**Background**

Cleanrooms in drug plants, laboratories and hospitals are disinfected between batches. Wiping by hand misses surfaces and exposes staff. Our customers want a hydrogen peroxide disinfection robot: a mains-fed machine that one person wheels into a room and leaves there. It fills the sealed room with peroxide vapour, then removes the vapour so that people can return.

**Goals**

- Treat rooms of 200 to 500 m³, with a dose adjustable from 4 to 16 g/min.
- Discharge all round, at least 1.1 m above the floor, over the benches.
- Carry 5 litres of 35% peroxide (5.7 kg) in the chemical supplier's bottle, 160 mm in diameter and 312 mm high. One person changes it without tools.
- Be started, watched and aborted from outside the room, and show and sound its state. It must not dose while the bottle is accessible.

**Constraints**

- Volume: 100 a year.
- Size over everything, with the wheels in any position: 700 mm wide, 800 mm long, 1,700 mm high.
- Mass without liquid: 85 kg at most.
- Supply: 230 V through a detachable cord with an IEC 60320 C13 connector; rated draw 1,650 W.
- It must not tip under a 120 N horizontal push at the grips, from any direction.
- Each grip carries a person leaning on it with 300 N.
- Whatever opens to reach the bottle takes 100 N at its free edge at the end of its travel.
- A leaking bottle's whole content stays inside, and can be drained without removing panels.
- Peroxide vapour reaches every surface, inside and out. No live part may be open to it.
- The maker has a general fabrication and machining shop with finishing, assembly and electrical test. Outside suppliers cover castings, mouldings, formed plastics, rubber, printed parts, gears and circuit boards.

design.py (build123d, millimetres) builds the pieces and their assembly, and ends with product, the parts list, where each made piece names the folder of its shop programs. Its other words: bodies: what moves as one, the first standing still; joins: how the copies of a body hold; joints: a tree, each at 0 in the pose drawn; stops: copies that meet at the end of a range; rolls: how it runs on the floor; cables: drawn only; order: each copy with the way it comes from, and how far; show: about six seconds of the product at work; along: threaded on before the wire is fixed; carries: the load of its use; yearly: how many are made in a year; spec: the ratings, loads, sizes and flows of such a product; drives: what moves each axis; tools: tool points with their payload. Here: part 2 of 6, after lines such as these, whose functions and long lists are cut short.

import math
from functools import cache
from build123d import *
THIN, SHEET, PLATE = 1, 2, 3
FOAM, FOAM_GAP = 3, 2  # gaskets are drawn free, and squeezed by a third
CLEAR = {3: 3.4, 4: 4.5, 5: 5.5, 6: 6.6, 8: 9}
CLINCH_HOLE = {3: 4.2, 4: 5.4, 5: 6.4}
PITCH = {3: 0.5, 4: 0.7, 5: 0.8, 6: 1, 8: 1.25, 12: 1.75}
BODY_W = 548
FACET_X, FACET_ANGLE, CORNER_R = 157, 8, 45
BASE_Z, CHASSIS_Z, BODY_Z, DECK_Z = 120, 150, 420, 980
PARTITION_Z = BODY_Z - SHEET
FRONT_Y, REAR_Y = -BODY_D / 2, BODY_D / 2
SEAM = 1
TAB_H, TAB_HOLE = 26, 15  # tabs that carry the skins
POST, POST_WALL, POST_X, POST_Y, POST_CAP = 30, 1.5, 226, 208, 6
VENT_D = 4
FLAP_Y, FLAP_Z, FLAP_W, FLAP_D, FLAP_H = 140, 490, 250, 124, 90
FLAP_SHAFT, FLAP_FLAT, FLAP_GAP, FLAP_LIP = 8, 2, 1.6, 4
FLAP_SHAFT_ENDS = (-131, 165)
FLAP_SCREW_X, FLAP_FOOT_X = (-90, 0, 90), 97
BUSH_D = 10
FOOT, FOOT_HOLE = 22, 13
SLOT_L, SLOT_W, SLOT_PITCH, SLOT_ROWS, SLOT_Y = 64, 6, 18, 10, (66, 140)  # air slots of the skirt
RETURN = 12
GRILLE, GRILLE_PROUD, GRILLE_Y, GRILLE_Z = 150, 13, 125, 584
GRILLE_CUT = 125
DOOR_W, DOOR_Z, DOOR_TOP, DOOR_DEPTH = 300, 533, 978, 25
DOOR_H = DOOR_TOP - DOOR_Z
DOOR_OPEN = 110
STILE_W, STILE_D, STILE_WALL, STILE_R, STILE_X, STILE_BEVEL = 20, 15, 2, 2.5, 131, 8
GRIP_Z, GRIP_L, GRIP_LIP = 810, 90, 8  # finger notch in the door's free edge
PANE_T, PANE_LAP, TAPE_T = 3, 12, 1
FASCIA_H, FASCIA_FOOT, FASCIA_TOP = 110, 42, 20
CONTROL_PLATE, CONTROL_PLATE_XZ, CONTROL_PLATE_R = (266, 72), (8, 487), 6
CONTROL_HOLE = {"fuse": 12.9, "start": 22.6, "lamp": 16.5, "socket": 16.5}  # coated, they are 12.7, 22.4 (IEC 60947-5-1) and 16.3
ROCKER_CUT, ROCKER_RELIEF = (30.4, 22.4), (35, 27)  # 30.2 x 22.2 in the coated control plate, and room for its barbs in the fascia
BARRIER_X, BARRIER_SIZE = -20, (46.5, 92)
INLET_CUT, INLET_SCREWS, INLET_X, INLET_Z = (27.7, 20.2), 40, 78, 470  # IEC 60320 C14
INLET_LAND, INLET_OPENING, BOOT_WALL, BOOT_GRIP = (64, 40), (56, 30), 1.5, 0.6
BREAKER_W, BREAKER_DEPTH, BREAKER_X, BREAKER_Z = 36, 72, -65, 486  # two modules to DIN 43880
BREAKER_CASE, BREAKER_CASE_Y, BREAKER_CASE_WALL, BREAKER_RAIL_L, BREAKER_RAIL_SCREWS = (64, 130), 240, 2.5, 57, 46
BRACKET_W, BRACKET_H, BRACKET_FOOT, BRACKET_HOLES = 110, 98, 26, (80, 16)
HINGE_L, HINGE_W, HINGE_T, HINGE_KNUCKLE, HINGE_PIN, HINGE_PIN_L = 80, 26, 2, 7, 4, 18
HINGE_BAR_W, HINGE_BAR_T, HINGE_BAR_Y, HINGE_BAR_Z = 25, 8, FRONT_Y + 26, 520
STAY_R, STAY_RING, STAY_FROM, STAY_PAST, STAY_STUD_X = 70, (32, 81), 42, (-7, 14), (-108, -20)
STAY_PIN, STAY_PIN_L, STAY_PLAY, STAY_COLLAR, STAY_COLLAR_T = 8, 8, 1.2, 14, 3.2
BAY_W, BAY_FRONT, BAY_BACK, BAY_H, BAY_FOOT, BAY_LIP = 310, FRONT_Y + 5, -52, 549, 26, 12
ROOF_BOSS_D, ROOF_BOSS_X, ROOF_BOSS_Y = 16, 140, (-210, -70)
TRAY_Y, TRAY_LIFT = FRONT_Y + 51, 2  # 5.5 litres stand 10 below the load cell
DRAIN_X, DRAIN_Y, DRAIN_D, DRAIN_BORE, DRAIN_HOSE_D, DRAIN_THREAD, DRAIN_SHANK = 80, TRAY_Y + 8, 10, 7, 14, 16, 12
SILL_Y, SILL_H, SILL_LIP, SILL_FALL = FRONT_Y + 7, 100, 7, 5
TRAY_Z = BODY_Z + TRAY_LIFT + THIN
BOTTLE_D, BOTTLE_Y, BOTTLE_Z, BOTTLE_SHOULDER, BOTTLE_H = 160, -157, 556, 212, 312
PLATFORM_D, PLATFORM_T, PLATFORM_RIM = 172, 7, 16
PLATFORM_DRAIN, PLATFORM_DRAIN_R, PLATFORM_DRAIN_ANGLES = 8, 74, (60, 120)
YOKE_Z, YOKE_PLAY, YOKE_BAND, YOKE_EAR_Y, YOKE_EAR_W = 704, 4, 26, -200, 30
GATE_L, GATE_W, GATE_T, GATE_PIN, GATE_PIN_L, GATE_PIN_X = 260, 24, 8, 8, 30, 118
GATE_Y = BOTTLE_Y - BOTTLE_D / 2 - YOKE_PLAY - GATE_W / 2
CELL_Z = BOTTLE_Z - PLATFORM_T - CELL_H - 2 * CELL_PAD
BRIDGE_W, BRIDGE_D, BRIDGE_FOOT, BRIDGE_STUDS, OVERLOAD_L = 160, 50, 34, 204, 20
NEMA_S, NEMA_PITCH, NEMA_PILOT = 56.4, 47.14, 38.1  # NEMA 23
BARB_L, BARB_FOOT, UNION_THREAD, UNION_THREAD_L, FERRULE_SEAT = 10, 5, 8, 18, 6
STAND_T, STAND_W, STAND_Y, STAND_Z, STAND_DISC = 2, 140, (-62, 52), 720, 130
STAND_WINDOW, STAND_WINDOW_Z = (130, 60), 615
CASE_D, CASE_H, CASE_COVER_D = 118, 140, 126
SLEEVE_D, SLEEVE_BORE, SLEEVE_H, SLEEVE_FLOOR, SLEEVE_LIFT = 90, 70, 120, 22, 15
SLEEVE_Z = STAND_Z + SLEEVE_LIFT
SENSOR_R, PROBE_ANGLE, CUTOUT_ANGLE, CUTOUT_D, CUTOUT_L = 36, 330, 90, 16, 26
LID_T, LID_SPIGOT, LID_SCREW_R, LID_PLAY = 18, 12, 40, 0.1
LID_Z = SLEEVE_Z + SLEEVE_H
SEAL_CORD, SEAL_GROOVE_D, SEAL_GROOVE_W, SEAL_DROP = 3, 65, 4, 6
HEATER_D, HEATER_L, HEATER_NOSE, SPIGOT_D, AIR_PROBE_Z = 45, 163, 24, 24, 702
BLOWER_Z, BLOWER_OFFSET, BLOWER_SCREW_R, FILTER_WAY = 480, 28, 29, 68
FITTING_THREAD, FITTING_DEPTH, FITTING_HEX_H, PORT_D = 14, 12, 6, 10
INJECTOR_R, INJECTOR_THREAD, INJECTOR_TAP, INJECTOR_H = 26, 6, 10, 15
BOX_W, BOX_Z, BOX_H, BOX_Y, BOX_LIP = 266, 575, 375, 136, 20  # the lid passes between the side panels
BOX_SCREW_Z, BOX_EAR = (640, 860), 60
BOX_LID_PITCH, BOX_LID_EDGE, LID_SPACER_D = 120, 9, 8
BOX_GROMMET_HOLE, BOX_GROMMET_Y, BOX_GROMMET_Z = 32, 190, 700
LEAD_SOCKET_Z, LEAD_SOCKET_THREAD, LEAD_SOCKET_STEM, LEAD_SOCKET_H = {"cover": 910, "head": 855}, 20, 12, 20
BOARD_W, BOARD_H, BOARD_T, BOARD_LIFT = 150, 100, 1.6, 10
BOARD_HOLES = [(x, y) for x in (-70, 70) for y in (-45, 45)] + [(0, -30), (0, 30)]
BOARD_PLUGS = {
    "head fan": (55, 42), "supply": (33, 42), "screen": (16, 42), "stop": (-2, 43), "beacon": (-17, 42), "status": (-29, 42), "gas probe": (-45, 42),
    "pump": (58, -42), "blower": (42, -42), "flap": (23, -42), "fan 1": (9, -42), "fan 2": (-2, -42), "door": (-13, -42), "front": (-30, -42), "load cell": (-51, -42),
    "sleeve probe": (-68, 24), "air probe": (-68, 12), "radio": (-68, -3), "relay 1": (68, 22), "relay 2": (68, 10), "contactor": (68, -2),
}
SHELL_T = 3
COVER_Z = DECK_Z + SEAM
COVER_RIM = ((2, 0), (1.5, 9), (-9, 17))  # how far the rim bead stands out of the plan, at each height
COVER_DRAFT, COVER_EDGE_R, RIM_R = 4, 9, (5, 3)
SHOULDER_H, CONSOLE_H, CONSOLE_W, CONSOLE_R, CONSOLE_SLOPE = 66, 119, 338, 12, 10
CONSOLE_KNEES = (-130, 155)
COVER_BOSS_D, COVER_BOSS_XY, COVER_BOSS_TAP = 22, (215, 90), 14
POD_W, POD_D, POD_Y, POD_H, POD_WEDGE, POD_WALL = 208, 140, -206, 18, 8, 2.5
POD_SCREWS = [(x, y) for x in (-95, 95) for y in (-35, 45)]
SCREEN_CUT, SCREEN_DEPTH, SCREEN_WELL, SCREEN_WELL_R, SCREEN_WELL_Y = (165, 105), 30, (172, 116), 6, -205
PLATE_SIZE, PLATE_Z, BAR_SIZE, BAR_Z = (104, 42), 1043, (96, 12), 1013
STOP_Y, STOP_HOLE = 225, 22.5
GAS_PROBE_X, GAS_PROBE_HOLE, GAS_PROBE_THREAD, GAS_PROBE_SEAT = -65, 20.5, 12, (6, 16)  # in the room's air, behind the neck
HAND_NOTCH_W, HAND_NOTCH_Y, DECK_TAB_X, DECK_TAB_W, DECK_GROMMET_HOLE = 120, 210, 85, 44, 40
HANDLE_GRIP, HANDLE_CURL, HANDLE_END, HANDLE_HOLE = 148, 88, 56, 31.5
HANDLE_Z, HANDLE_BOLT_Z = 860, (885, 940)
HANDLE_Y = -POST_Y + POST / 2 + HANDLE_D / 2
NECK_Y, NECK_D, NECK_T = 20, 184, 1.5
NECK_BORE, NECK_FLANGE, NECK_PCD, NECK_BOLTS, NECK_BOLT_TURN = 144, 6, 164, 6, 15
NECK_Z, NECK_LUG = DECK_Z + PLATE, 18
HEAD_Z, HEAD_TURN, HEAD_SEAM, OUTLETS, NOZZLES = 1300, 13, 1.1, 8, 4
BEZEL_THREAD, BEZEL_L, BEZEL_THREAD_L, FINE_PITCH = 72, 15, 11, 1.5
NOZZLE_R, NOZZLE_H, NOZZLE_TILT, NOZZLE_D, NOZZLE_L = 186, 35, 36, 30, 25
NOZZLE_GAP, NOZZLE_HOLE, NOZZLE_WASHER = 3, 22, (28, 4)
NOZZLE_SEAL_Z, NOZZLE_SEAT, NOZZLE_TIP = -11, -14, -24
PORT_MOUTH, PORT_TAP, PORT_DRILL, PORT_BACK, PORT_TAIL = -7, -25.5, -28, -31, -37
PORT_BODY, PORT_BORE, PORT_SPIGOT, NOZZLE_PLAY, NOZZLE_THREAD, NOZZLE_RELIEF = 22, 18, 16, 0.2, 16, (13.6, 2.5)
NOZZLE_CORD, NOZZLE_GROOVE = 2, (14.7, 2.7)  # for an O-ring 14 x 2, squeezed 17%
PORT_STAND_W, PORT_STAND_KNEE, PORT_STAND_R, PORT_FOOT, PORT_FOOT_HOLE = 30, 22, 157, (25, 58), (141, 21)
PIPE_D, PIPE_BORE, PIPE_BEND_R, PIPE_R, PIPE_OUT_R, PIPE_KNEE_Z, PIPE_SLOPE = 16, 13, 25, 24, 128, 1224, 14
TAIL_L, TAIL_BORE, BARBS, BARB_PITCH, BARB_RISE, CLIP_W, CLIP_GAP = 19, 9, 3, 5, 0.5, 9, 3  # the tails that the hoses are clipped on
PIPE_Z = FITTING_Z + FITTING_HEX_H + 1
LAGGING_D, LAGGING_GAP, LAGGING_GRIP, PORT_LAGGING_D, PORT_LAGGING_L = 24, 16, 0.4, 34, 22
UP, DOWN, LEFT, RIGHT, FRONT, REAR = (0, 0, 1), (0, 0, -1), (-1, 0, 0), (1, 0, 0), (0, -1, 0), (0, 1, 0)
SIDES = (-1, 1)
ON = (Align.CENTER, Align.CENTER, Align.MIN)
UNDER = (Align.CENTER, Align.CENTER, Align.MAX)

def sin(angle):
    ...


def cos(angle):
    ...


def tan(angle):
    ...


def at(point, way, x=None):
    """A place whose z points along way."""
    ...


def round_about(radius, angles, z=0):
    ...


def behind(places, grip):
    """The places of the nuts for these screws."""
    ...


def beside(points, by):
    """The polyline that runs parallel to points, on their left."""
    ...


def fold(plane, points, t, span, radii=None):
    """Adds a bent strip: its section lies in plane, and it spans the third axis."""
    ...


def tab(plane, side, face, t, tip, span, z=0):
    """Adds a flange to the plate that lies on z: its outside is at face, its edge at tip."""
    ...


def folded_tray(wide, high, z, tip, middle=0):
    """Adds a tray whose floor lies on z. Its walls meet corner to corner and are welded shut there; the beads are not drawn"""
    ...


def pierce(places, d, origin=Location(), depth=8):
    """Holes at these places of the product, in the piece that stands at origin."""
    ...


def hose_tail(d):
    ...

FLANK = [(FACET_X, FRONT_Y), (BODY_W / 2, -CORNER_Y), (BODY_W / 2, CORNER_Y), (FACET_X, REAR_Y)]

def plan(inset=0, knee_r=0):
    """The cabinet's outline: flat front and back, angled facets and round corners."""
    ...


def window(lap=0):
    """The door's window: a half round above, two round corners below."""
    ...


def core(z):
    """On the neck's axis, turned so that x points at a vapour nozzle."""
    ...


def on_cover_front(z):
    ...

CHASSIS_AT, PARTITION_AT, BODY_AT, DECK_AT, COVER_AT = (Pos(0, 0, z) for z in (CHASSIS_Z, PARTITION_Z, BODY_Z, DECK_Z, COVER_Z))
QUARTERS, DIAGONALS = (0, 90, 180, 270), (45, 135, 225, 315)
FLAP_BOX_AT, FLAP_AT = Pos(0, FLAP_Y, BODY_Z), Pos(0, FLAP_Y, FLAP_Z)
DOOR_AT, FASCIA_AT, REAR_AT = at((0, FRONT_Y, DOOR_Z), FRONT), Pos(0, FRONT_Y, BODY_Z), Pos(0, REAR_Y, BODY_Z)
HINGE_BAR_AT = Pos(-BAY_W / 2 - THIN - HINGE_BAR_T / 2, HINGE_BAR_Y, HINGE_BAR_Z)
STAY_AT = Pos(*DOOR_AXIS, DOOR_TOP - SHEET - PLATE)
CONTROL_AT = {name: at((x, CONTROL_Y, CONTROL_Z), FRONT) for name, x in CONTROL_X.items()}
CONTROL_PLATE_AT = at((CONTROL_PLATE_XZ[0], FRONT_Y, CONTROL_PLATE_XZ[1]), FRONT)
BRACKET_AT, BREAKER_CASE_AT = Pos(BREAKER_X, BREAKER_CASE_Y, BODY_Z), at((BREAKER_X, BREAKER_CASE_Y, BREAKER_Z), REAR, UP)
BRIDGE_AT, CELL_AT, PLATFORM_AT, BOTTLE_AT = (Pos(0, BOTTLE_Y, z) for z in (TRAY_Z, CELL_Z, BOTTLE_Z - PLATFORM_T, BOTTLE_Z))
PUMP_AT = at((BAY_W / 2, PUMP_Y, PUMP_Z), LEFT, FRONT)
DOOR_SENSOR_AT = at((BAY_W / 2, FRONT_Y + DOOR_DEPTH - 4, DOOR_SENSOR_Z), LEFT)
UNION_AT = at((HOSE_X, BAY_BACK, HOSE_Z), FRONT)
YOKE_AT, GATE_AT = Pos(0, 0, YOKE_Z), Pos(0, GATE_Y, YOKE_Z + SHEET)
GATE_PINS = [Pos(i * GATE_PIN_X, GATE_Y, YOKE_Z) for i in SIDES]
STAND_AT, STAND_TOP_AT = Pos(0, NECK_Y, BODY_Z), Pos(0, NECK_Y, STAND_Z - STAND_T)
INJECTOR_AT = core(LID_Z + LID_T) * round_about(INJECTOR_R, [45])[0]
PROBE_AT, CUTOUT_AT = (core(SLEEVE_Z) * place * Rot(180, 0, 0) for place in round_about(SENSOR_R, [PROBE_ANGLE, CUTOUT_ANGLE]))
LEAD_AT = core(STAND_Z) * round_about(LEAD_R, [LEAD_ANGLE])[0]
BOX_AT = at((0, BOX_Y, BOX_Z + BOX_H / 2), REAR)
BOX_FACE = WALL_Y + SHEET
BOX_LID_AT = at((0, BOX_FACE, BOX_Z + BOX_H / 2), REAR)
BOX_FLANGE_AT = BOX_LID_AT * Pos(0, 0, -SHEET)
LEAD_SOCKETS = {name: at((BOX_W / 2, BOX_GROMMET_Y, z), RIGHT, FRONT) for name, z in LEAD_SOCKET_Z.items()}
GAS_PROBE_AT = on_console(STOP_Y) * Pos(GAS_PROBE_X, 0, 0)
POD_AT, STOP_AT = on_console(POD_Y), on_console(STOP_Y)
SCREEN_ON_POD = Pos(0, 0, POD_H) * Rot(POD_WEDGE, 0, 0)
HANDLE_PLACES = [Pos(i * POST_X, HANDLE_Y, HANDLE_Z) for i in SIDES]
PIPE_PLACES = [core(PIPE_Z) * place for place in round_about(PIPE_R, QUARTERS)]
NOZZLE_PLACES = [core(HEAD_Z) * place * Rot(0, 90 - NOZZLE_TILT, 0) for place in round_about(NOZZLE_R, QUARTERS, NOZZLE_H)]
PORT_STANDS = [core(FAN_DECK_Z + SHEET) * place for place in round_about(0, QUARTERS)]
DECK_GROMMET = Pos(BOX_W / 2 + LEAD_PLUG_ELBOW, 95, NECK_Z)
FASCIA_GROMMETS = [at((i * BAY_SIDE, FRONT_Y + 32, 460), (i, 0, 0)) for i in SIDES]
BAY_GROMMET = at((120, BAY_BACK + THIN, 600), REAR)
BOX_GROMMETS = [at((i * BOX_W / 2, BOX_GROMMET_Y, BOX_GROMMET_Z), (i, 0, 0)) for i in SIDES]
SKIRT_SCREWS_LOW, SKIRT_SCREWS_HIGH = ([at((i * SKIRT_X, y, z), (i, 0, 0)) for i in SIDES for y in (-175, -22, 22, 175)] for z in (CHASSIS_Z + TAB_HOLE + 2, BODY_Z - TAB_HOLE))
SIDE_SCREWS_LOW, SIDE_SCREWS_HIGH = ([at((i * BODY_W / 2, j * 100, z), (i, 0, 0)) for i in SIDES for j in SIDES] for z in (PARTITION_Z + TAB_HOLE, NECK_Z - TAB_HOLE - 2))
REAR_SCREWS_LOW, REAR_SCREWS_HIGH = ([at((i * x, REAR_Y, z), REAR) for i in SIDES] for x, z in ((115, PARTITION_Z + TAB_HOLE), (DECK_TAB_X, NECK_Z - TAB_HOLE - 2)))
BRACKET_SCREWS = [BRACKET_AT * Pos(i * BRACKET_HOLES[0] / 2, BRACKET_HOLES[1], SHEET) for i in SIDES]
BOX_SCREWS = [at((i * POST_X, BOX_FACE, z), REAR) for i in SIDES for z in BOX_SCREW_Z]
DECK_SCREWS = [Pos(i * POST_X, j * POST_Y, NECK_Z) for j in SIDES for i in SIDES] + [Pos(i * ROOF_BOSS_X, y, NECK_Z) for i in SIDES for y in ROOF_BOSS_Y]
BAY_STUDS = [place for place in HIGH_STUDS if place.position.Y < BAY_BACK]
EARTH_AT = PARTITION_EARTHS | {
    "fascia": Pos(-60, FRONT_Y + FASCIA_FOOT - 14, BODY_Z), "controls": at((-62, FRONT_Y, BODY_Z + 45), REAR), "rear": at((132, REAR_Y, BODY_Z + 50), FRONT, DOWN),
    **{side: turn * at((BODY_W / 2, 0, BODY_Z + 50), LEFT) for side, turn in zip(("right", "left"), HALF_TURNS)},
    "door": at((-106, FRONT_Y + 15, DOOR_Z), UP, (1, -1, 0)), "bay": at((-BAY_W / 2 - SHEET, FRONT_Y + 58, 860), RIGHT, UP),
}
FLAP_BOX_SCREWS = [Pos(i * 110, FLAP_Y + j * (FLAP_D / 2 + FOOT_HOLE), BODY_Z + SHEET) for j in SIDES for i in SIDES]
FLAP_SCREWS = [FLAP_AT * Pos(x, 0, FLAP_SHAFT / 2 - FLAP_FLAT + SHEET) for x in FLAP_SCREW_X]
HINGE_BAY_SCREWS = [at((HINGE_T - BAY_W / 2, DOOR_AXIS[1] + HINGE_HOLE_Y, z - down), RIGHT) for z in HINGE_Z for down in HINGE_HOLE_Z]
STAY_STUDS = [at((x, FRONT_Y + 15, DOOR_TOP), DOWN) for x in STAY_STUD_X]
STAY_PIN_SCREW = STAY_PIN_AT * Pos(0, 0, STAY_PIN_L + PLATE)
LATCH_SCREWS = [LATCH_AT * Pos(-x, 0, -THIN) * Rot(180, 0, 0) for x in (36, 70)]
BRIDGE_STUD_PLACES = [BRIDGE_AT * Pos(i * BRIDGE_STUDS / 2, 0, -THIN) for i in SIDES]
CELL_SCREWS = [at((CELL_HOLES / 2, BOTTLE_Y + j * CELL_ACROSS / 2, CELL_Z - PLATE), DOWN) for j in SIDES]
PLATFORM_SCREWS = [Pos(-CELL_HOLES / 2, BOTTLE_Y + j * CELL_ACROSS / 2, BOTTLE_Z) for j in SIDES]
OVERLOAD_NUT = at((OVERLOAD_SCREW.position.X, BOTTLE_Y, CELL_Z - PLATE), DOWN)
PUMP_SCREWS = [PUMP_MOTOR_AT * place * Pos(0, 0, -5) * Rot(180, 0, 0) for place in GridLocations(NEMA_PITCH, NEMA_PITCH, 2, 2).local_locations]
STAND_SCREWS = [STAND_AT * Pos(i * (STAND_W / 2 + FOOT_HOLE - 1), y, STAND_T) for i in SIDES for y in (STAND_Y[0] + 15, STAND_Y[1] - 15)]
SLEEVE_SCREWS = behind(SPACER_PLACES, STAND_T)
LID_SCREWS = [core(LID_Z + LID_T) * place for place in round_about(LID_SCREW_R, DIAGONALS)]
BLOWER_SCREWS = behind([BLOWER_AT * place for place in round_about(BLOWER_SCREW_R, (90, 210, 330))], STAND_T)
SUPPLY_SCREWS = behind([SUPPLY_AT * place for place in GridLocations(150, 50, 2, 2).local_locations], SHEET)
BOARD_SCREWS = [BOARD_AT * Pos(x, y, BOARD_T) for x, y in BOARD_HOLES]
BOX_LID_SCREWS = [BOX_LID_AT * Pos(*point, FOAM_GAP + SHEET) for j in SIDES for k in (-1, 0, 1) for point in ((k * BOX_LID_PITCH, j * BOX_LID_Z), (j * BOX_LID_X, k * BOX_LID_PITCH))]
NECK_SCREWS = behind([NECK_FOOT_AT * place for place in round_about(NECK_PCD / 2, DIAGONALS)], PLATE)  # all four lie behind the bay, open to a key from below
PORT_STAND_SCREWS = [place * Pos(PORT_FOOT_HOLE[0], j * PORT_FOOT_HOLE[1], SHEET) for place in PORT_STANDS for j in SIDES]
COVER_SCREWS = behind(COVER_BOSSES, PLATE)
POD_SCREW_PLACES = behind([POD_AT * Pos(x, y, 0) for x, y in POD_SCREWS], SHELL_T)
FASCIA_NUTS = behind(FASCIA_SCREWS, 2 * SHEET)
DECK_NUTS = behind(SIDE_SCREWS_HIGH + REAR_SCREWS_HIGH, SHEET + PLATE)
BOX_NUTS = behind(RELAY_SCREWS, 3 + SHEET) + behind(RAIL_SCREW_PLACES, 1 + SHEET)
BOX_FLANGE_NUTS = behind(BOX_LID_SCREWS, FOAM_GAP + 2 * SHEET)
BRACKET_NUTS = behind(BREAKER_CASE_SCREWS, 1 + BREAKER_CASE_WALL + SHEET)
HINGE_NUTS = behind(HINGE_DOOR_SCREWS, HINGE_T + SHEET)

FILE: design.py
def make_flap_housing_front():
    with BuildPart() as front:
        y = -(FLAP_D + SHEET) / 2
        with BuildSketch(Plane.XZ.offset(FLAP_D / 2)):
            with Locations((0, 2 * SHEET + 1)):
                Rectangle(FLAP_W - 1, FLAP_H - 2 * SHEET - 1, align=(Align.CENTER, Align.MIN))
            Rectangle(2 * (FLAP_FOOT_X - 1), FLAP_H, align=(Align.CENTER, Align.MIN))
        extrude(amount=SHEET)
        for side in SIDES:
            fold(Plane.YZ, [(y, 12), (y, SHEET / 2), (-FLAP_D / 2 - FOOT, SHEET / 2)], SHEET, (side * FLAP_FOOT_X, side * (FLAP_W - 1) / 2))
        pierce(FLAP_BOX_SCREWS, CLEAR[5], FLAP_BOX_AT)
    return front.part


def make_flap_blade():
    """Its two noses run between the bushes' flanges and locate the shaft."""
    with BuildPart() as blade:
        with BuildSketch():
            RectangleRounded(FLAP_W - 2 * FLAP_LIP, FLAP_D - 2 * FLAP_LIP, 1)
            Rectangle(FLAP_W - 2 * FLAP_GAP, BUSH_D)
            with Locations([(x, 0) for x in FLAP_SCREW_X]):
                Circle(CLEAR[3] / 2, mode=Mode.SUBTRACT)
        extrude(amount=SHEET)
    return blade.part


def make_flap_seal():
    """Silicone sheet bonded on the blade; its edges close the duct to a quarter of a millimetre."""
    with BuildPart() as seal:
        with BuildSketch():
            RectangleRounded(FLAP_W - 0.5, FLAP_D - 0.5, 1)
            with Locations([(i * FLAP_W / 2, 0) for i in SIDES]):
                Rectangle(2 * FLAP_GAP, 2 * BUSH_D - 4, mode=Mode.SUBTRACT)  # clears the bushes
            with Locations([(x, 0) for x in FLAP_SCREW_X]):
                Circle(7 / 2, mode=Mode.SUBTRACT)  # clears the screws' heads
        extrude(amount=THIN)
    return seal.part


FLAP_JOURNAL = FLAP_SHAFT - 0.06
FLAP_FLATS = ((1 - FLAP_W / 2, FLAP_W / 2 - 1), (FLAP_W / 2 + 10, FLAP_SHAFT_ENDS[1]))  # for the blade and the actuator


def make_flap_shaft():
    with BuildPart() as shaft:
        with BuildSketch(Plane.YZ.offset(FLAP_SHAFT_ENDS[0])):
            Circle(FLAP_JOURNAL / 2)
        extrude(amount=FLAP_SHAFT_ENDS[1] - FLAP_SHAFT_ENDS[0])
        for start, end in FLAP_FLATS:
            with Locations((start, 0, FLAP_SHAFT / 2 - FLAP_FLAT)):
                Box(end - start, FLAP_SHAFT, FLAP_SHAFT, align=(Align.MIN, Align.CENTER, Align.MIN), mode=Mode.SUBTRACT)
        pierce(FLAP_SCREWS, 3, FLAP_AT, 12)
    return shaft.part


# ================================================================ skins and door
def make_skirt():
    """Front or rear half of the black lower cover; it ends a seam above the base beams."""
    with BuildPart() as skirt:
        right = beside([(0, FRONT_Y), *FLANK[:2], (BODY_W / 2, -SEAM / 2)], 1.5 * SHEET)[1:]
        roll = CORNER_R - 2 * SHEET
        fold(Plane.XY, [*[(-x, y) for x, y in reversed(right)], *right], SHEET, (SEAM, PARTITION_Z - CHASSIS_Z), [roll, SHEET, SHEET, roll])
        with BuildSketch(Plane.YZ):
            with Locations([(-y, (BODY_Z - CHASSIS_Z) / 2) for y in SLOT_Y]):
                with GridLocations(0, SLOT_PITCH, 1, SLOT_ROWS):
                    SlotOverall(SLOT_L, SLOT_W)
        extrude(amount=BODY_W, both=True, mode=Mode.SUBTRACT)
        pierce(SKIRT_SCREWS_LOW + SKIRT_SCREWS_HIGH, CLEAR[6], CHASSIS_AT)
    return skirt.part


def make_side_panel():
    with BuildPart() as panel:
        line = beside([(FACET_X, FRONT_Y + RETURN), *FLANK, (FACET_X, REAR_Y - RETURN)], SHEET / 2)
        fold(Plane.XY, line, SHEET, (0, DECK_Z - BODY_Z), [SHEET, CORNER_R - SHEET, CORNER_R - SHEET, SHEET])
        with BuildSketch(Plane.YZ):
            with Locations([(j * GRILLE_Y, GRILLE_Z - BODY_Z) for j in SIDES]):
                RectangleRounded(GRILLE_CUT, GRILLE_CUT, 2)
        extrude(amount=BODY_W, mode=Mode.SUBTRACT)
        pierce(SIDE_SCREWS_LOW + SIDE_SCREWS_HIGH, CLEAR[6], BODY_AT)
        pierce([EARTH_AT["right"] * Pos(0, 0, SHEET)], 5, BODY_AT)
    return panel.part


def make_rear_panel():
    """It carries no mains gear: the inlet and the breaker's case stay on the frame and look through it."""
    with BuildPart() as panel:
        x, y = BAY_W / 2 - SHEET / 2, -SHEET / 2
        fold(Plane.XY, [(-x, -RETURN), (-x, y), (x, y), (x, -RETURN)], SHEET, (SEAM, DECK_Z - BODY_Z))
        with BuildSketch(Plane.XZ):
            with Locations((INLET_X, INLET_Z - BODY_Z)):
                RectangleRounded(*INLET_OPENING, 4)
            with Locations((BREAKER_X, BREAKER_Z - BODY_Z)):
                RectangleRounded(BREAKER_CASE[1] + 4, BREAKER_CASE[0] + 4, 6)
        extrude(amount=SHEET, mode=Mode.SUBTRACT)
        pierce(REAR_SCREWS_LOW + REAR_SCREWS_HIGH, CLEAR[6], REAR_AT)
        pierce([EARTH_AT["rear"] * Pos(0, 0, SHEET)], 5, REAR_AT)
    return panel.part


def make_breaker_bracket():
    """Stands on the partition and holds the breaker's case below the way of the box's lid."""
    with BuildPart() as bracket:
        fold(Plane.YZ, [(-SHEET / 2, BRACKET_H), (-SHEET / 2, SHEET / 2), (BRACKET_FOOT, SHEET / 2)], SHEET, (-BRACKET_W / 2, BRACKET_W / 2))
        pierce(BRACKET_SCREWS, CLEAR[5], BRACKET_AT)
        pierce(BRACKET_NUTS, CLINCH_HOLE[4], BRACKET_AT)
    return bracket.part


def control_holes(origin, rocker):
    with Locations(origin.inverse() * CONTROL_AT["switch"]):
        Box(*rocker, 4 * SHEET, mode=Mode.SUBTRACT)
    for name, d in CONTROL_HOLE.items():
        pierce([CONTROL_AT[name]], d, origin)


def make_fascia():
    """The yellow strip under the door; its top flange drips into the tray's sill."""
    with BuildPart() as fascia:
        half = SHEET / 2
        fold(Plane.YZ, [(FASCIA_FOOT, half), (half, half), (half, FASCIA_H - half), (FASCIA_TOP, FASCIA_H - half)], SHEET, (-DOOR_W / 2, DOOR_W / 2))
        control_holes(FASCIA_AT, ROCKER_RELIEF)
        pierce(FASCIA_NUTS, CLINCH_HOLE[5], FASCIA_AT)
        pierce([EARTH_AT["fascia"] * Pos(0, 0, SHEET)], 5, FASCIA_AT)
        pierce([EARTH_AT["controls"] * Pos(0, 0, SHEET)], CLEAR[5], FASCIA_AT)
    return fascia.part


def make_control_barrier():
    """Welded to the earthed fascia; it shuts the mains switch and fuse off from the 24 V controls."""
    with BuildPart() as barrier:
        with BuildSketch() as outline:
            Rectangle(*BARRIER_SIZE, align=Align.MIN)
            chamfer(outline.vertices().group_by(Axis.X)[0].sort_by(Axis.Y)[0], SHEET)  # clears the fascia's bend
        extrude(amount=SHEET)
    return barrier.part


def make_control_plate():
    """Lies on the fascia, clamped by the nuts of the four round controls and of its earth stud."""
    with BuildPart() as plate:
        with BuildSketch():
            RectangleRounded(*CONTROL_PLATE, CONTROL_PLATE_R)
        extrude(amount=THIN)
        control_holes(CONTROL_PLATE_AT, ROCKER_CUT)
        pierce([EARTH_AT["controls"]], 5, CONTROL_PLATE_AT)
    return plate.part


def make_door():
    with BuildPart() as door:
        folded_tray(DOOR_W, DOOR_H, -SHEET, -DOOR_DEPTH, DOOR_H / 2)
        extrude(window(), -SHEET, mode=Mode.SUBTRACT)
        with BuildSketch(Plane.YZ):
            with Locations((GRIP_Z - DOOR_Z, -GRIP_LIP)):
                RectangleRounded(GRIP_L, DOOR_DEPTH, 5, align=(Align.CENTER, Align.MAX))
        extrude(amount=DOOR_W, mode=Mode.SUBTRACT)
        pierce(HINGE_NUTS, CLINCH_HOLE[4], DOOR_AT)
        pierce([place * Pos(0, 0, SHEET) for place in STAY_STUDS], 4, DOOR_AT)
        pierce([EARTH_AT["door"] * Pos(0, 0, SHEET)], 5, DOOR_AT)
    return door.part


STILE_L = DOOR_H - 2 * SHEET - STILE_D * tan(STILE_BEVEL)  # along its axis
STILE_VENT = at((0, STILE_D / 2, 30 - STILE_L / 2), REAR)


def make_door_stile():
    """A box tube that keeps the door from twisting: stitched to the skin and welded to the top and bottom flanges. Its bevelled ends clear their bends."""
    with BuildPart() as stile:
        with BuildSketch():
            RectangleRounded(STILE_W, STILE_D, STILE_R)
            RectangleRounded(STILE_W - 2 * STILE_WALL, STILE_D - 2 * STILE_WALL, STILE_R - STILE_WALL, mode=Mode.SUBTRACT)
        extrude(amount=DOOR_H / 2, both=True)
        for end in SIDES:
            split(bisect_by=Plane((0, 0, end * STILE_L / 2), z_dir=(0, sin(STILE_BEVEL), -end * cos(STILE_BEVEL))))
        pierce([STILE_VENT], VENT_D, depth=STILE_WALL)
    return stile.part


def make_glazing_tape():
    with BuildPart() as tape:
        extrude(window(PANE_LAP), TAPE_T)
        extrude(window(), TAPE_T, mode=Mode.SUBTRACT)
    return tape.part


def make_window_pane():
    with BuildPart() as pane:
        extrude(window(PANE_LAP), PANE_T)
    return pane.part


def make_door_stay():
    """A sector about the hinge line; the end of its slot meets a pin when the door is wide open."""
    holes = [(STAY_AT.inverse() * place).position for place in STAY_STUDS]
    with BuildPart() as stay:
        with BuildSketch() as sector:
            with BuildLine():
                arcs = [CenterArc((0, 0), radius, STAY_FROM, DOOR_OPEN + past) for radius, past in zip(STAY_RING, STAY_PAST)]
                Line(arcs[0] @ 0, arcs[1] @ 0)
                Line(arcs[0] @ 1, arcs[1] @ 1)
            make_face()
            fillet([v for v in sector.vertices() if v.X < 0], 5)
            past_stile = [(holes[0].X - 7, (arcs[0] @ 0).Y), (holes[0].X - 7, holes[0].Y), (holes[0].X, holes[0].Y - 7)]
            Polygon(arcs[1] @ 0, arcs[0] @ 0, *past_stile, (holes[1].X, holes[1].Y - 7), (holes[1].X, holes[1].Y + 7), align=None)
            with Locations([(hole.X, hole.Y) for hole in holes]):
                Circle(7)
                Circle(CLEAR[4] / 2, mode=Mode.SUBTRACT)
            slack = math.degrees(STAY_PLAY / 2 / STAY_R)
            SlotArc(Edge.make_circle(STAY_R, start_angle=STAY_FROM - 2, end_angle=STAY_FROM + DOOR_OPEN - slack), STAY_PIN + STAY_PLAY, mode=Mode.SUBTRACT)
        extrude(amount=PLATE)
    return stay.part


def make_stay_pin():
    """Tapped M5 and screwed under the deck; its collar lies over the stay and keeps the door on its hinges."""
    with BuildPart() as pin:
        Cylinder(STAY_PIN / 2, STAY_PIN_L, align=ON)
        chamfer(pin.edges().sort_by(Axis.Z)[0], 0.5)
        with Locations((0, 0, STAY_PIN_L)):
            Cylinder(STAY_COLLAR / 2, STAY_COLLAR_T, align=UNDER)
        Cylinder(5 / 2, STAY_PIN_L, align=ON, mode=Mode.SUBTRACT)
    return pin.part


HINGE_BAR_L = BODY_Z + BAY_H - HINGE_BAR_Z


def make_hinge_bar():
    """Flat bar, welded behind the bay's wall and tapped M4 for the hinges."""
    with BuildPart() as bar:
        Box(HINGE_BAR_T, HINGE_BAR_W, HINGE_BAR_L, align=ON)
        pierce(HINGE_BAY_SCREWS, 4, HINGE_BAR_AT, HINGE_T + THIN + HINGE_BAR_T)
    return bar.part


# ================================================================ bottle bay
def make_bay_wall():
    """Its two lips lap behind the fascia's ends and close the controls' room."""
    with BuildPart() as wall:
        x, y, lip = (BAY_W + THIN) / 2, BAY_BACK + THIN / 2, FRONT_Y + SHEET + THIN
        fold(Plane.XY, [(-x, BAY_FRONT), (-x, y), (x, y), (x, BAY_FRONT)], THIN, (TRAY_LIFT, BAY_H))
        for side in SIDES:
            fold(Plane.XZ, [(side * x, 10), (side * x, THIN / 2), (side * (BAY_W / 2 + BAY_FOOT), THIN / 2)], THIN, (TRAY_Y, BAY_BACK - 8))
            fold(Plane.XY, [(side * x, BAY_FRONT + 10), (side * x, lip), (side * (x - BAY_LIP), lip)], THIN, (3 * SHEET, SILL_H - THIN))
        pierce([place * Pos(0, 0, 6) for place in BAY_STUDS], CLEAR[6], BODY_AT)
        pierce(LATCH_SCREWS, CLEAR[3], BODY_AT)
        pierce(HINGE_BAY_SCREWS + PUMP_SCREWS, CLEAR[4], BODY_AT)
        pierce([PUMP_AT], NEMA_PILOT + 0.4, BODY_AT)
        pierce([DOOR_SENSOR_AT], 8.5, BODY_AT)
        pierce(FASCIA_GROMMETS, 25, BODY_AT)
        pierce([BAY_GROMMET], 12, BODY_AT)
        pierce([UNION_AT], UNION_THREAD + 0.5, BODY_AT)
        pierce([EARTH_AT["bay"] * Pos(0, 0, SHEET)], 5, BODY_AT)
    return wall.part


def make_spill_tray():
    """Sill, front and floor of the tray, seal welded between the bay's walls. The sill is a gutter: it roofs the controls, has its lip under the fascia's flange and falls to the tray."""
    with BuildPart() as tray:
        floor, y = TRAY_LIFT + THIN / 2, TRAY_Y - THIN / 2
        sill = [(SILL_Y, SILL_H + SILL_LIP), (SILL_Y, SILL_H), (y, SILL_H - (y - SILL_Y) * tan(SILL_FALL))]
        fold(Plane.YZ, [*sill, (y, floor), (BAY_BACK, floor)], THIN, (-BAY_W / 2, BAY_W / 2))
        with BuildSketch():
            with Locations([(i * BAY_W / 2, BAY_BACK) for i in SIDES]):
                Rectangle(THIN * 1.5, THIN * 1.5, rotation=45)  # clears the walls' bends
        extrude(amount=10, mode=Mode.SUBTRACT)
        pierce([place * Pos(0, 0, THIN) for place in BRIDGE_STUD_PLACES], 5, BODY_AT)
        pierce([Pos(DRAIN_X, DRAIN_Y, TRAY_Z)], DRAIN_D, BODY_AT)
    return tray.part


def make_bay_roof():
    with BuildPart() as roof:
        with BuildSketch():
            with Locations((0, BAY_BACK + THIN / 2)):
                RectangleRounded(BAY_W + THIN, BAY_BACK + THIN / 2 - FRONT_Y - DOOR_DEPTH - 5, 1.5, align=(Align.CENTER, Align.MAX))
        extrude(amount=SHEET)
    return roof.part


ROOF_BOSS_L = DECK_Z - BODY_Z - BAY_H - SHEET


def make_roof_boss():
    """Welded on the bay's roof and screwed to the deck, which takes the hinges' load back to the stay pin."""
    with BuildPart() as boss:
        Cylinder(ROOF_BOSS_D / 2, ROOF_BOSS_L, align=ON)
        chamfer(boss.edges().sort_by(Axis.Z)[-1], 0.5)
        Cylinder(5 / 2, ROOF_BOSS_L, align=ON, mode=Mode.SUBTRACT)
    return boss.part


def make_bottle_yoke():
    """Welded to the bay's three walls above the full bottle's centre of mass. It stands clear of the bottle, which is weighed."""
    inner, front = BOTTLE_D / 2 + YOKE_PLAY, GATE_Y - GATE_W / 2
    with BuildPart() as yoke:
        with BuildSketch() as outline:
            with Locations((0, BOTTLE_Y)):
                Circle(inner + YOKE_BAND)
                Rectangle(2 * (inner + YOKE_BAND), BOTTLE_Y - front, align=(Align.CENTER, Align.MAX))
            with Locations((0, YOKE_EAR_Y)):
                Rectangle(BAY_W, YOKE_EAR_W)
                Rectangle(GATE_L, YOKE_EAR_Y - front, align=(Align.CENTER, Align.MAX))
            split(bisect_by=Plane.XZ.offset(-BAY_BACK))
            with Locations((0, front)):
                SlotCenterToCenter(2 * (BOTTLE_Y - front), 2 * inner, rotation=90, mode=Mode.SUBTRACT)
            fillet(outline.vertices().group_by(Axis.Y)[0], 8)
        extrude(amount=SHEET)
        pierce([place * Pos(0, 0, SHEET) for place in GATE_PINS], GATE_PIN + 0.2, YOKE_AT)
    return yoke.part


def make_bottle_gate():
    """A clear bar that closes the yoke, so that a bump doesn't throw the bottle at the door; it lifts off two pins."""
    with BuildPart() as gate:
        with BuildSketch():
            SlotOverall(GATE_L, GATE_W)
            with GridLocations(2 * GATE_PIN_X, 0, 2, 1):
                Circle(GATE_PIN / 2 + 0.5, mode=Mode.SUBTRACT)
        extrude(amount=GATE_T)
    return gate.part


def make_scale_bridge():
    with BuildPart() as bridge:
        x, top, foot = (BRIDGE_W - PLATE) / 2, CELL_Z - TRAY_Z - PLATE / 2, BRIDGE_W / 2 + BRIDGE_FOOT
        fold(Plane.XZ, [(-foot, PLATE / 2), (-x, PLATE / 2), (-x, top), (x, top), (x, PLATE / 2), (foot, PLATE / 2)], PLATE, (-BRIDGE_D / 2, BRIDGE_D / 2))
        pierce(CELL_SCREWS + [place * Pos(0, 0, 5) for place in BRIDGE_STUD_PLACES], CLEAR[6], BRIDGE_AT)
        pierce([OVERLOAD_NUT], CLEAR[6], BRIDGE_AT)
    return bridge.part


PLATFORM_CUP = BOTTLE_D + 2
SINK_D = 13.6  # countersink for ISO 10642 M6


def make_bottle_platform():
    """A cup as deep as the bottle's heel; it drains into the tray behind the load cell."""
    with BuildPart() as platform:
        Cylinder(PLATFORM_D / 2, PLATFORM_T + PLATFORM_RIM, align=ON)
        with Locations((0, 0, PLATFORM_T)):
            Cylinder(PLATFORM_CUP / 2, PLATFORM_RIM, align=ON, mode=Mode.SUBTRACT)
        pierce(round_about(PLATFORM_DRAIN_R, PLATFORM_DRAIN_ANGLES, PLATFORM_T), PLATFORM_DRAIN)
        chamfer(platform.edges().group_by(Axis.Z)[-1], 1)
        with Locations([PLATFORM_AT.inverse() * place for place in PLATFORM_SCREWS]):
            CounterSinkHole(CLEAR[6] / 2, SINK_D / 2, counter_sink_angle=90)
    return platform.part


# ================================================================ evaporator
def evaporator_leg(side):
    x = side * (STAND_W - STAND_T) / 2
    fold(Plane.XZ, [(side * (STAND_W / 2 + FOOT), STAND_T / 2), (x, STAND_T / 2), (x, STAND_Z - BODY_Z - STAND_T)], STAND_T, STAND_Y)
    with BuildSketch(Plane.YZ) as opening:
        with Locations((sum(STAND_Y) / 2, STAND_WINDOW_Z - BODY_Z)):
            SlotOverall(*STAND_WINDOW, rotation=90)
    extrude(opening.sketch, side * STAND_W, mode=Mode.SUBTRACT)
    pierce(STAND_SCREWS, CLEAR[5], STAND_AT)

def make_blower_leg():
    with BuildPart() as leg:
        evaporator_leg(-1)
        pierce(BLOWER_SCREWS, CLEAR[4], STAND_AT)
    return leg.part


def make_filter_leg():
    """The carrier filter is drawn out through its notch."""
    with BuildPart() as leg:
        evaporator_leg(1)
        with BuildSketch(Plane.YZ):
            with Locations((-BLOWER_OFFSET - FILTER_WAY / 2, BLOWER_Z - BODY_Z)):
                SlotCenterToCenter(FILTER_WAY, FILTER_WAY)
        extrude(amount=STAND_W, mode=Mode.SUBTRACT)
    return leg.part


def make_evaporator_plate():
    """Welded on the two legs; it is the floor of the insulating case."""
    with BuildPart() as plate:
        with BuildSketch():
            with Locations((0, sum(STAND_Y) / 2)):
                Rectangle(STAND_W, STAND_Y[1] - STAND_Y[0])
            Circle(STAND_DISC / 2)
            Circle(HEATER_D / 2 + 1.5, mode=Mode.SUBTRACT)
        extrude(amount=STAND_T)
        pierce(SLEEVE_SCREWS, CLEAR[5], STAND_TOP_AT)
        pierce([LEAD_AT], 12, STAND_TOP_AT)
        pierce([PROBE_AT * Pos(0, 0, SLEEVE_LIFT + 2)], 11, STAND_TOP_AT)
        pierce([CUTOUT_AT * Pos(0, 0, SLEEVE_LIFT + 2)], CUTOUT_D + 2, STAND_TOP_AT)
    return plate.part


def rolled_tube(d, t, length):
    """A sheet rolled to a tube, butt welded at its back."""
    with BuildSketch(Plane.YZ) as wall:
        with Locations((d / 2, 0)):
            Rectangle(t, length, align=(Align.MAX, Align.MIN))
    revolve(wall.sketch, Axis.Z)


def make_insulating_case():
    with BuildPart() as case:
        rolled_tube(CASE_D, THIN, CASE_H)
    return case.part


def make_case_cover():
    """Stretched round the manifold lid and lying on the case's rim, it keeps draught and drips from the band heater."""
    with BuildPart() as cover:
        with BuildSketch():
            Circle(CASE_COVER_D / 2)
            Circle(SLEEVE_D / 2 - 0.5, mode=Mode.SUBTRACT)
        extrude(amount=PLATE)
    return cover.part


LID_TAP, SPACER_TAP, PROBE_TAP, CUTOUT_TAP = 10, 11, 10, 9


def blind_hole(places, d, depth, origin):
    """A tapped hole with the drill's run-out under its thread."""
    pierce(places, d, origin, depth)
    pierce(places, d - PITCH[d], origin, depth + 4 * PITCH[d])


def make_flash_sleeve():
    """Peroxide drips on the hot floor; the air heater's nose rises through it."""
    with BuildPart() as sleeve:
        Cylinder(SLEEVE_D / 2, SLEEVE_H, align=ON)
        with Locations((0, 0, SLEEVE_FLOOR)):
            Cylinder(SLEEVE_BORE / 2, SLEEVE_H, align=ON, mode=Mode.SUBTRACT)
        chamfer(sleeve.edges().group_by(Axis.Z)[-1] + sleeve.edges().group_by(Axis.Z)[0], 1)
        Cylinder(HEATER_NOSE / 2, SLEEVE_FLOOR, align=ON, mode=Mode.SUBTRACT)
        blind_hole([place * Pos(0, 0, -LID_T) for place in LID_SCREWS], 4, LID_TAP, core(SLEEVE_Z))
        blind_hole([place * Pos(0, 0, -STAND_T - SLEEVE_LIFT) for place in SLEEVE_SCREWS], 5, SPACER_TAP, core(SLEEVE_Z))
        blind_hole([PROBE_AT], 6, PROBE_TAP, core(SLEEVE_Z))
        blind_hole([CUTOUT_AT], 4, CUTOUT_TAP, core(SLEEVE_Z))
    return sleeve.part


def make_manifold_lid():
    """Closes the sleeve, takes the drip and parts the vapour among the four hoses."""
    with BuildPart() as lid:
        Cylinder(SLEEVE_D / 2, LID_T, align=ON)
        Cylinder((SLEEVE_BORE - LID_PLAY) / 2, LID_SPIGOT, align=UNDER)
        chamfer(lid.edges().group_by(Axis.Z)[-1] + lid.edges().group_by(Axis.Z)[0], 1)
        with Locations((0, 0, -SEAL_DROP)):
            Cylinder(SLEEVE_BORE / 2, SEAL_GROOVE_W, mode=Mode.SUBTRACT)
            Cylinder(SEAL_GROOVE_D / 2, SEAL_GROOVE_W)
        ports = round_about(PIPE_R, QUARTERS, LID_T)
        pierce(ports, FITTING_THREAD, depth=FITTING_DEPTH + 1)
        pierce(ports, FITTING_THREAD - 1.5, depth=FITTING_DEPTH + 5)
        pierce(ports, PORT_D, depth=LID_T + LID_SPIGOT)
        pierce([INJECTOR_AT], INJECTOR_THREAD, core(LID_Z), INJECTOR_TAP)
        pierce([INJECTOR_AT], INJECTOR_THREAD - PITCH[INJECTOR_THREAD], core(LID_Z), LID_T + LID_SPIGOT)
        pierce(LID_SCREWS, CLEAR[4], core(LID_Z), LID_T)
    return lid.part


def pipe_corners(short=0, back=1 - PORT_TAIL):
    """Up the neck, out under the fan deck, up past the impeller and out along the nozzle's axis; it starts short above the nipple and ends back from the shell's outside."""
    out, knee = PIPE_OUT_R - PIPE_R, PIPE_KNEE_Z - PIPE_Z
    tip = (NOZZLE_R - PIPE_R - back * cos(NOZZLE_TILT), 0, HEAD_Z + NOZZLE_H - PIPE_Z - back * sin(NOZZLE_TILT))
    return [(0, 0, short), (0, 0, knee - out * tan(PIPE_SLOPE)), (out, 0, knee), (out, 0, tip[2] - (tip[0] - out) * tan(NOZZLE_TILT)), tip]


def bent_tube(corners, radius, d, wall):
    with BuildLine() as path:
        FilletPolyline(*corners, radius=radius)
    with BuildSketch(Plane(corners[0])) as section:
        Circle(d / 2)
        Circle(d / 2 - wall, mode=Mode.SUBTRACT)
    sweep(section.sketch, path.wire())


def make_vapour_hose():
    """It takes up the stack's tolerance and growth, and comes off its nipple to free the lid. Its convolutions are not drawn"""
    with BuildPart() as hose:
        bent_tube(pipe_corners(), PIPE_BEND_R, PIPE_D, (PIPE_D - PIPE_BORE) / 2)
        with Locations(Pos(0, 0, -1), PIPE_PLACES[0].inverse() * behind(NOZZLE_PLACES, -PORT_TAIL)[0]):  # where the barbs bite into its cuffs
            add(hose_tail(PIPE_BORE), mode=Mode.SUBTRACT)
    return hose.part


def make_pipe_lagging():
    """From the lower clip to the nozzle stand. With 15 m3/h of air at 120 C the hose's wall stays over 80 C, against a dew point of 64 C at the full dose."""
    with BuildPart() as lagging:
        bent_tube(pipe_corners(LAGGING_GAP, SHEET - PORT_BACK), PIPE_BEND_R, LAGGING_D, (LAGGING_D - PIPE_D + LAGGING_GRIP) / 2)
        with Locations(PIPE_PLACES[0].inverse() * NOZZLE_CLIPS[0]):  # stretched over the upper clip, and slit for its screw
            add(make_hose_clip(PIPE_D, CLIP_W), mode=Mode.SUBTRACT)
            Cylinder(PIPE_D / 2, CLIP_W, align=ON, mode=Mode.SUBTRACT)
    return lagging.part


def make_socket_lagging():
    """Keeps the head fan's blast off the steel socket, so that no vapour condenses in it."""
    return make_ring(PORT_LAGGING_D, PORT_BODY - LAGGING_GRIP, PORT_LAGGING_L)


NOZZLE_MOUTH, NOZZLE_NOSE, NOZZLE_STEM, PORT_LEAD = 16, 4, PORT_BORE - NOZZLE_PLAY, (0.6, 1.5)


def make_vapour_nozzle():
    """Black PTFE keeps the vapour's heat off the shell. It is screwed by hand, M16 x 1.5, through the shell into its socket, and seals on an O-ring."""
    with BuildPart() as nozzle:
        with Locations((0, 0, NOZZLE_GAP)):
            Cylinder(NOZZLE_D / 2, NOZZLE_L, align=ON)
            fillet(nozzle.edges().sort_by(Axis.Z)[-1], NOZZLE_NOSE)
            Cylinder(NOZZLE_STEM / 2, NOZZLE_GAP - NOZZLE_SEAT, align=UNDER)
            Cylinder(NOZZLE_THREAD / 2, NOZZLE_GAP - NOZZLE_TIP, align=UNDER)
        chamfer(nozzle.edges().sort_by(Axis.Z)[0], 1)
        for z, (d, width) in ((NOZZLE_SEAL_Z, NOZZLE_GROOVE), (NOZZLE_SEAT - NOZZLE_RELIEF[1] / 2, NOZZLE_RELIEF)):
            with Locations((0, 0, z)):
                Cylinder(PORT_BORE / 2, width, mode=Mode.SUBTRACT)
                Cylinder(d / 2, width)
        with Locations((0, 0, NOZZLE_GAP + NOZZLE_L)):
            CounterSinkHole(TAIL_BORE / 2, NOZZLE_MOUTH / 2, counter_sink_angle=90)
    return nozzle.part


def make_nozzle_socket():
    """Its barbed tail takes the vapour hose, and its port the nozzle; it stands 4 inside the upper shell, which lifts off past it."""
    core_r = (NOZZLE_THREAD - FINE_PITCH) / 2
    with BuildPart() as socket:
        with Locations((0, 0, PORT_MOUTH)):
            Cylinder(PORT_BODY / 2, PORT_MOUTH - PORT_BACK, align=UNDER)
            Cylinder(PORT_SPIGOT / 2, PORT_MOUTH - PORT_TAIL, align=UNDER)
        with Locations(at((0, 0, PORT_TAIL), DOWN)):
            add(hose_tail(PIPE_BORE))
        with BuildSketch(Plane.XZ):
            Polygon((0, PORT_MOUTH), (PORT_BORE / 2 + PORT_LEAD[0], PORT_MOUTH), (PORT_BORE / 2, PORT_MOUTH - PORT_LEAD[1]), (PORT_BORE / 2, NOZZLE_SEAT),
                    (NOZZLE_THREAD / 2, NOZZLE_SEAT), (NOZZLE_THREAD / 2, PORT_TAP), (core_r, PORT_TAP), (core_r, PORT_DRILL), (0, PORT_DRILL - core_r * tan(20)), align=None)
        revolve(mode=Mode.SUBTRACT)
        Cylinder(TAIL_BORE / 2, TAIL_L - PORT_TAIL, align=UNDER, mode=Mode.SUBTRACT)
    return socket.part


def make_nozzle_stand():
    """Holds a nozzle socket on the fan deck; its leg gives the millimetre by which the formed shell may stray."""
    seat = PORT_STANDS[0].inverse() * NOZZLE_PLACES[0] * Pos(0, 0, PORT_BACK)
    top, knee = ((seat * Pos(x, 0, -SHEET / 2)).position for x in (-PORT_STAND_W / 2, PORT_STAND_KNEE))
    with BuildPart() as stand:
        fold(Plane.XZ, [(top.X, top.Z), (knee.X, knee.Z), (PORT_STAND_R, SHEET / 2), (PORT_FOOT_HOLE[0], SHEET / 2)], SHEET, (-PORT_STAND_W / 2, PORT_STAND_W / 2))
        with BuildSketch():
            with Locations((PORT_FOOT_HOLE[0], 0)):
                RectangleRounded(*PORT_FOOT, 5)
        extrude(amount=SHEET)
        with BuildSketch():
            with Locations((PIPE_OUT_R - LAGGING_D / 2, 0)):
                SlotCenterToCenter(LAGGING_D, LAGGING_D + 3)
        extrude(amount=SHEET, mode=Mode.SUBTRACT)
        pierce([seat], PORT_SPIGOT + 0.2, depth=SHEET)
        pierce(PORT_STAND_SCREWS[:2], CLEAR[5], PORT_STANDS[0])
    return stand.part


# ================================================================ electrical box
def make_electrical_box():
    with BuildPart() as box:
        folded_tray(BOX_W, BOX_H, 0, BOX_FACE - SHEET - BOX_Y)
        pierce(BOX_NUTS, CLINCH_HOLE[4], BOX_AT, 3)
        pierce(SUPPLY_SCREWS, CLEAR[4], BOX_AT)
        pierce(BOARD_SCREWS, CLINCH_HOLE[3], BOX_AT, BOARD_LIFT + 3)
        pierce(BOX_GROMMETS, BOX_GROMMET_HOLE, BOX_AT)
        pierce(LEAD_SOCKETS.values(), LEAD_SOCKET_THREAD + 0.5, BOX_AT)
    return box.part


def box_lid_outline():
    with BuildSketch() as outline:
        RectangleRounded(BOX_W + 2 * BOX_LIP, BOX_H + 2 * BOX_LIP, 5)
    return outline.sketch


def make_box_flange():
    """One unbroken land for the lid's gasket, seal welded all round on the box's walls; its four ears hang the box on the rear posts."""
    with BuildPart() as flange:
        with BuildSketch() as outline:
            add(box_lid_outline())
            with Locations([(0, BOX_Z + BOX_H / 2 - z) for z in BOX_SCREW_Z]):
                RectangleRounded(2 * POST_X + POST, BOX_EAR, 8)
            fillet([v for v in outline.vertices() if abs(abs(v.X) - BOX_W / 2 - BOX_LIP) < 0.01 and abs(v.Y) < BOX_H / 2], 8)
            Rectangle(BOX_W - 2 * SHEET, BOX_H - 2 * SHEET, mode=Mode.SUBTRACT)
        extrude(amount=SHEET)
        pierce(BOX_SCREWS, CLEAR[6], BOX_FLANGE_AT)
        pierce(BOX_FLANGE_NUTS, CLINCH_HOLE[4], BOX_FLANGE_AT)
    return flange.part


def make_box_lid():
    with BuildPart() as lid:
        extrude(box_lid_outline(), SHEET)
        pierce(BOX_LID_SCREWS, CLEAR[5], BOX_LID_AT * Pos(0, 0, FOAM_GAP))
    return lid.part


def make_box_gasket():
    """Stuck on the lid; it holds the spacers that set its squeeze."""
    with BuildPart() as gasket:
        extrude(box_lid_outline(), FOAM)
        Box(BOX_W, BOX_H, 4 * FOAM, mode=Mode.SUBTRACT)
        pierce(BOX_LID_SCREWS, LID_SPACER_D, BOX_LID_AT)
    return gasket.part


def make_controller_board():
    with BuildPart() as board:
        with BuildSketch():
            Rectangle(BOARD_W, BOARD_H)
            with Locations(BOARD_HOLES):
                Circle(3.2 / 2, mode=Mode.SUBTRACT)
            with Locations([(BOARD_PLUGS["supply"][0] + i * 6.17, BOARD_PLUGS["supply"][1] - 3) for i in SIDES]):
                Circle(3 / 2, mode=Mode.SUBTRACT)  # for the pegs of the Mega-Fit header
        extrude(amount=BOARD_T)
    return board.part


# ================================================================ deck, top cover and handles
DECK_FRONT = FRONT_Y + DOOR_DEPTH


def make_deck():
    """Ties posts and bay together and carries neck and top cover. With the rear panel off, a hand reaches the stop button's contacts and the probe's socket through its notch."""
    with BuildPart() as deck:
        with BuildSketch():
            add(plan(10))
            split(bisect_by=Plane.XZ.offset(-DECK_FRONT), keep=Keep.BOTTOM)
            with Locations((0, NECK_Y)):
                Circle(NECK_BORE / 2, mode=Mode.SUBTRACT)
            with Locations((0, REAR_Y)):
                RectangleRounded(HAND_NOTCH_W, 2 * (REAR_Y - HAND_NOTCH_Y), 15, mode=Mode.SUBTRACT)
        extrude(amount=PLATE)
        for side in SIDES:
            tab(Plane.XZ, side, BODY_W / 2 - SHEET, PLATE, PLATE - TAB_H - 2, (-200, 200))
            tab(Plane.YZ, 1, REAR_Y - SHEET, PLATE, PLATE - TAB_H - 2, [side * DECK_TAB_X + i * DECK_TAB_W / 2 for i in SIDES])
        tab(Plane.YZ, -1, 7 - DECK_FRONT, PLATE, 20, (-85, 135))
        pierce(DECK_NUTS, CLINCH_HOLE[5], DECK_AT, 4)
        pierce(DECK_SCREWS + COVER_SCREWS + NECK_SCREWS, CLEAR[6], DECK_AT)
        pierce([place * Pos(0, 0, NECK_Z - HANDLE_Z) for place in HANDLE_PLACES], HANDLE_HOLE, DECK_AT)
        pierce([STAY_PIN_SCREW], CLEAR[5], DECK_AT)
        pierce([DECK_GROMMET], DECK_GROMMET_HOLE, DECK_AT)
    return deck.part


def creases(part, above):
    """The edges above a height at which two faces meet at an angle."""
    faces = {}
    for face in part.faces():
        for edge in face.edges():
            faces.setdefault(edge, []).append(face)
    return [e for e, two in faces.items() if (e @ 0.5).Z > above and len(two) == 2 and two[0].normal_at(e @ 0.5).dot(two[1].normal_at(e @ 0.5)) < 0.8]


def cover_body(inset, below=0):
    """The top cover as a solid; with inset, its inside."""
    tall, reach = CONSOLE_H + 20, BODY_W
    (lip, _), (bead, bead_z), (wall, wall_z) = COVER_RIM
    rim = beside([*COVER_RIM, (wall - (tall - wall_z) * tan(COVER_DRAFT), tall)], inset)
    rim[0] = (rim[0][0] + (rim[0][1] + below) * (lip - bead) / bead_z, -below)
    with BuildPart() as body:
        for (out, z), (next_out, next_z) in zip(rim, rim[1:]):
            extrude(Pos(0, 0, z) * plan(-out, knee_r=200), next_z - z, taper=math.degrees(math.atan2(out - next_out, next_z - z)))
        for (_, z), radius in zip(rim[1:3], (RIM_R[0] - inset, RIM_R[1] + inset)):
            fillet([e for e in body.edges() if abs((e @ 0).Z - z) + abs((e @ 1).Z - z) < 0.01], radius)
        with BuildSketch(Plane.YZ):  # the console's roof falls to front and rear
            with BuildLine():
                ends = [(i * reach, CONSOLE_H - (reach - abs(knee)) * tan(CONSOLE_SLOPE)) for i, knee in zip(SIDES, CONSOLE_KNEES)]
                roof = FilletPolyline(*beside([ends[0], *[(knee, CONSOLE_H) for knee in CONSOLE_KNEES], ends[1]], -inset), radius=40 - inset)
                Polyline(roof @ 1, ((roof @ 1).X, -tall), ((roof @ 0).X, -tall), roof @ 0)
            make_face()
        extrude(amount=reach, both=True, mode=Mode.INTERSECT)
        with BuildSketch(Plane.XZ):  # the shoulders
            with BuildLine():
                corners = [(CONSOLE_W / 2 - tall * tan(COVER_DRAFT), SHOULDER_H + tall), (CONSOLE_W / 2, SHOULDER_H), (reach, SHOULDER_H)]
                step = FilletPolyline(*beside(corners, -inset), radius=CONSOLE_R / 2 + inset)
                Polyline(step @ 1, ((step @ 1).X, (step @ 0).Y), step @ 0)
            make_face()
            mirror(about=Plane.YZ)
        extrude(amount=reach, both=True, mode=Mode.SUBTRACT)
        fillet([e for e in creases(body.part, SHOULDER_H + 12) if abs((e @ 0).Y - (e @ 1).Y) > 5 and abs((e @ 0.5).X) > CONSOLE_W / 2 - 10], CONSOLE_R - inset)
        fillet(creases(body.part, SHOULDER_H - 15), COVER_EDGE_R - inset)
    return body.part


def make_top_cover():
    with BuildPart() as cover:
        add(cover_body(0))
        add(cover_body(SHELL_T, 1), mode=Mode.SUBTRACT)
        with BuildSketch(Plane.XY.offset(SHOULDER_H - 10)):
            with Locations((0, NECK_Y)):
                Circle(NECK_D / 2 + 2)
            with Locations([(i * POST_X, HANDLE_Y) for i in SIDES]):
                Circle(HANDLE_HOLE / 2)
            with Locations((0, SCREEN_WELL_Y)):
                RectangleRounded(*SCREEN_WELL, SCREEN_WELL_R)
        extrude(amount=CONSOLE_H, mode=Mode.SUBTRACT)
        pierce(POD_SCREW_PLACES, CLEAR[3], COVER_AT)
        pierce([STOP_AT], STOP_HOLE, COVER_AT)
        pierce([GAS_PROBE_AT], GAS_PROBE_HOLE, COVER_AT)
        pierce([on_cover_front(BAR_Z)], 6, COVER_AT)
    return cover.part


COVER_BOSS_L = COVER_Z + SHOULDER_H - SHELL_T - NECK_Z


def make_cover_boss():
    with BuildPart() as boss:
        Cylinder(COVER_BOSS_D / 2, COVER_BOSS_L, align=ON)
        chamfer(boss.edges().sort_by(Axis.Z)[0], 1)
        blind_hole([at((0, 0, 0), DOWN)], 5, COVER_BOSS_TAP, Location())
    return boss.part


def make_screen_pod():
    """The black wedge that tips the touch screen towards the operator."""
    with BuildPart() as pod:
        with BuildSketch():
            RectangleRounded(POD_W, POD_D, 6)
        extrude(amount=2 * POD_H)
        split(bisect_by=Plane(SCREEN_ON_POD), keep=Keep.BOTTOM)
        fillet(pod.faces().sort_by(Axis.Z)[-1].edges(), 2)
        with BuildPart(mode=Mode.SUBTRACT):
            with BuildSketch():
                RectangleRounded(POD_W - 2 * POD_WALL, POD_D - 2 * POD_WALL, 6 - POD_WALL)
                with Locations(POD_SCREWS):
                    RectangleRounded(16, 8, 3, mode=Mode.SUBTRACT)
            extrude(amount=2 * POD_H)
            split(bisect_by=Plane(SCREEN_ON_POD).offset(-POD_WALL), keep=Keep.BOTTOM)
        with Locations(SCREEN_ON_POD):
            Box(*SCREEN_CUT, 2 * POD_WALL + 1, mode=Mode.SUBTRACT)
        pierce([at((x, y, 0), DOWN) for x, y in POD_SCREWS], 2.2, depth=9)
    return pod.part


def make_nameplate():
    with BuildPart() as plate:
        with BuildSketch():
            RectangleRounded(*PLATE_SIZE, 3)
        extrude(amount=THIN)
    return plate.part
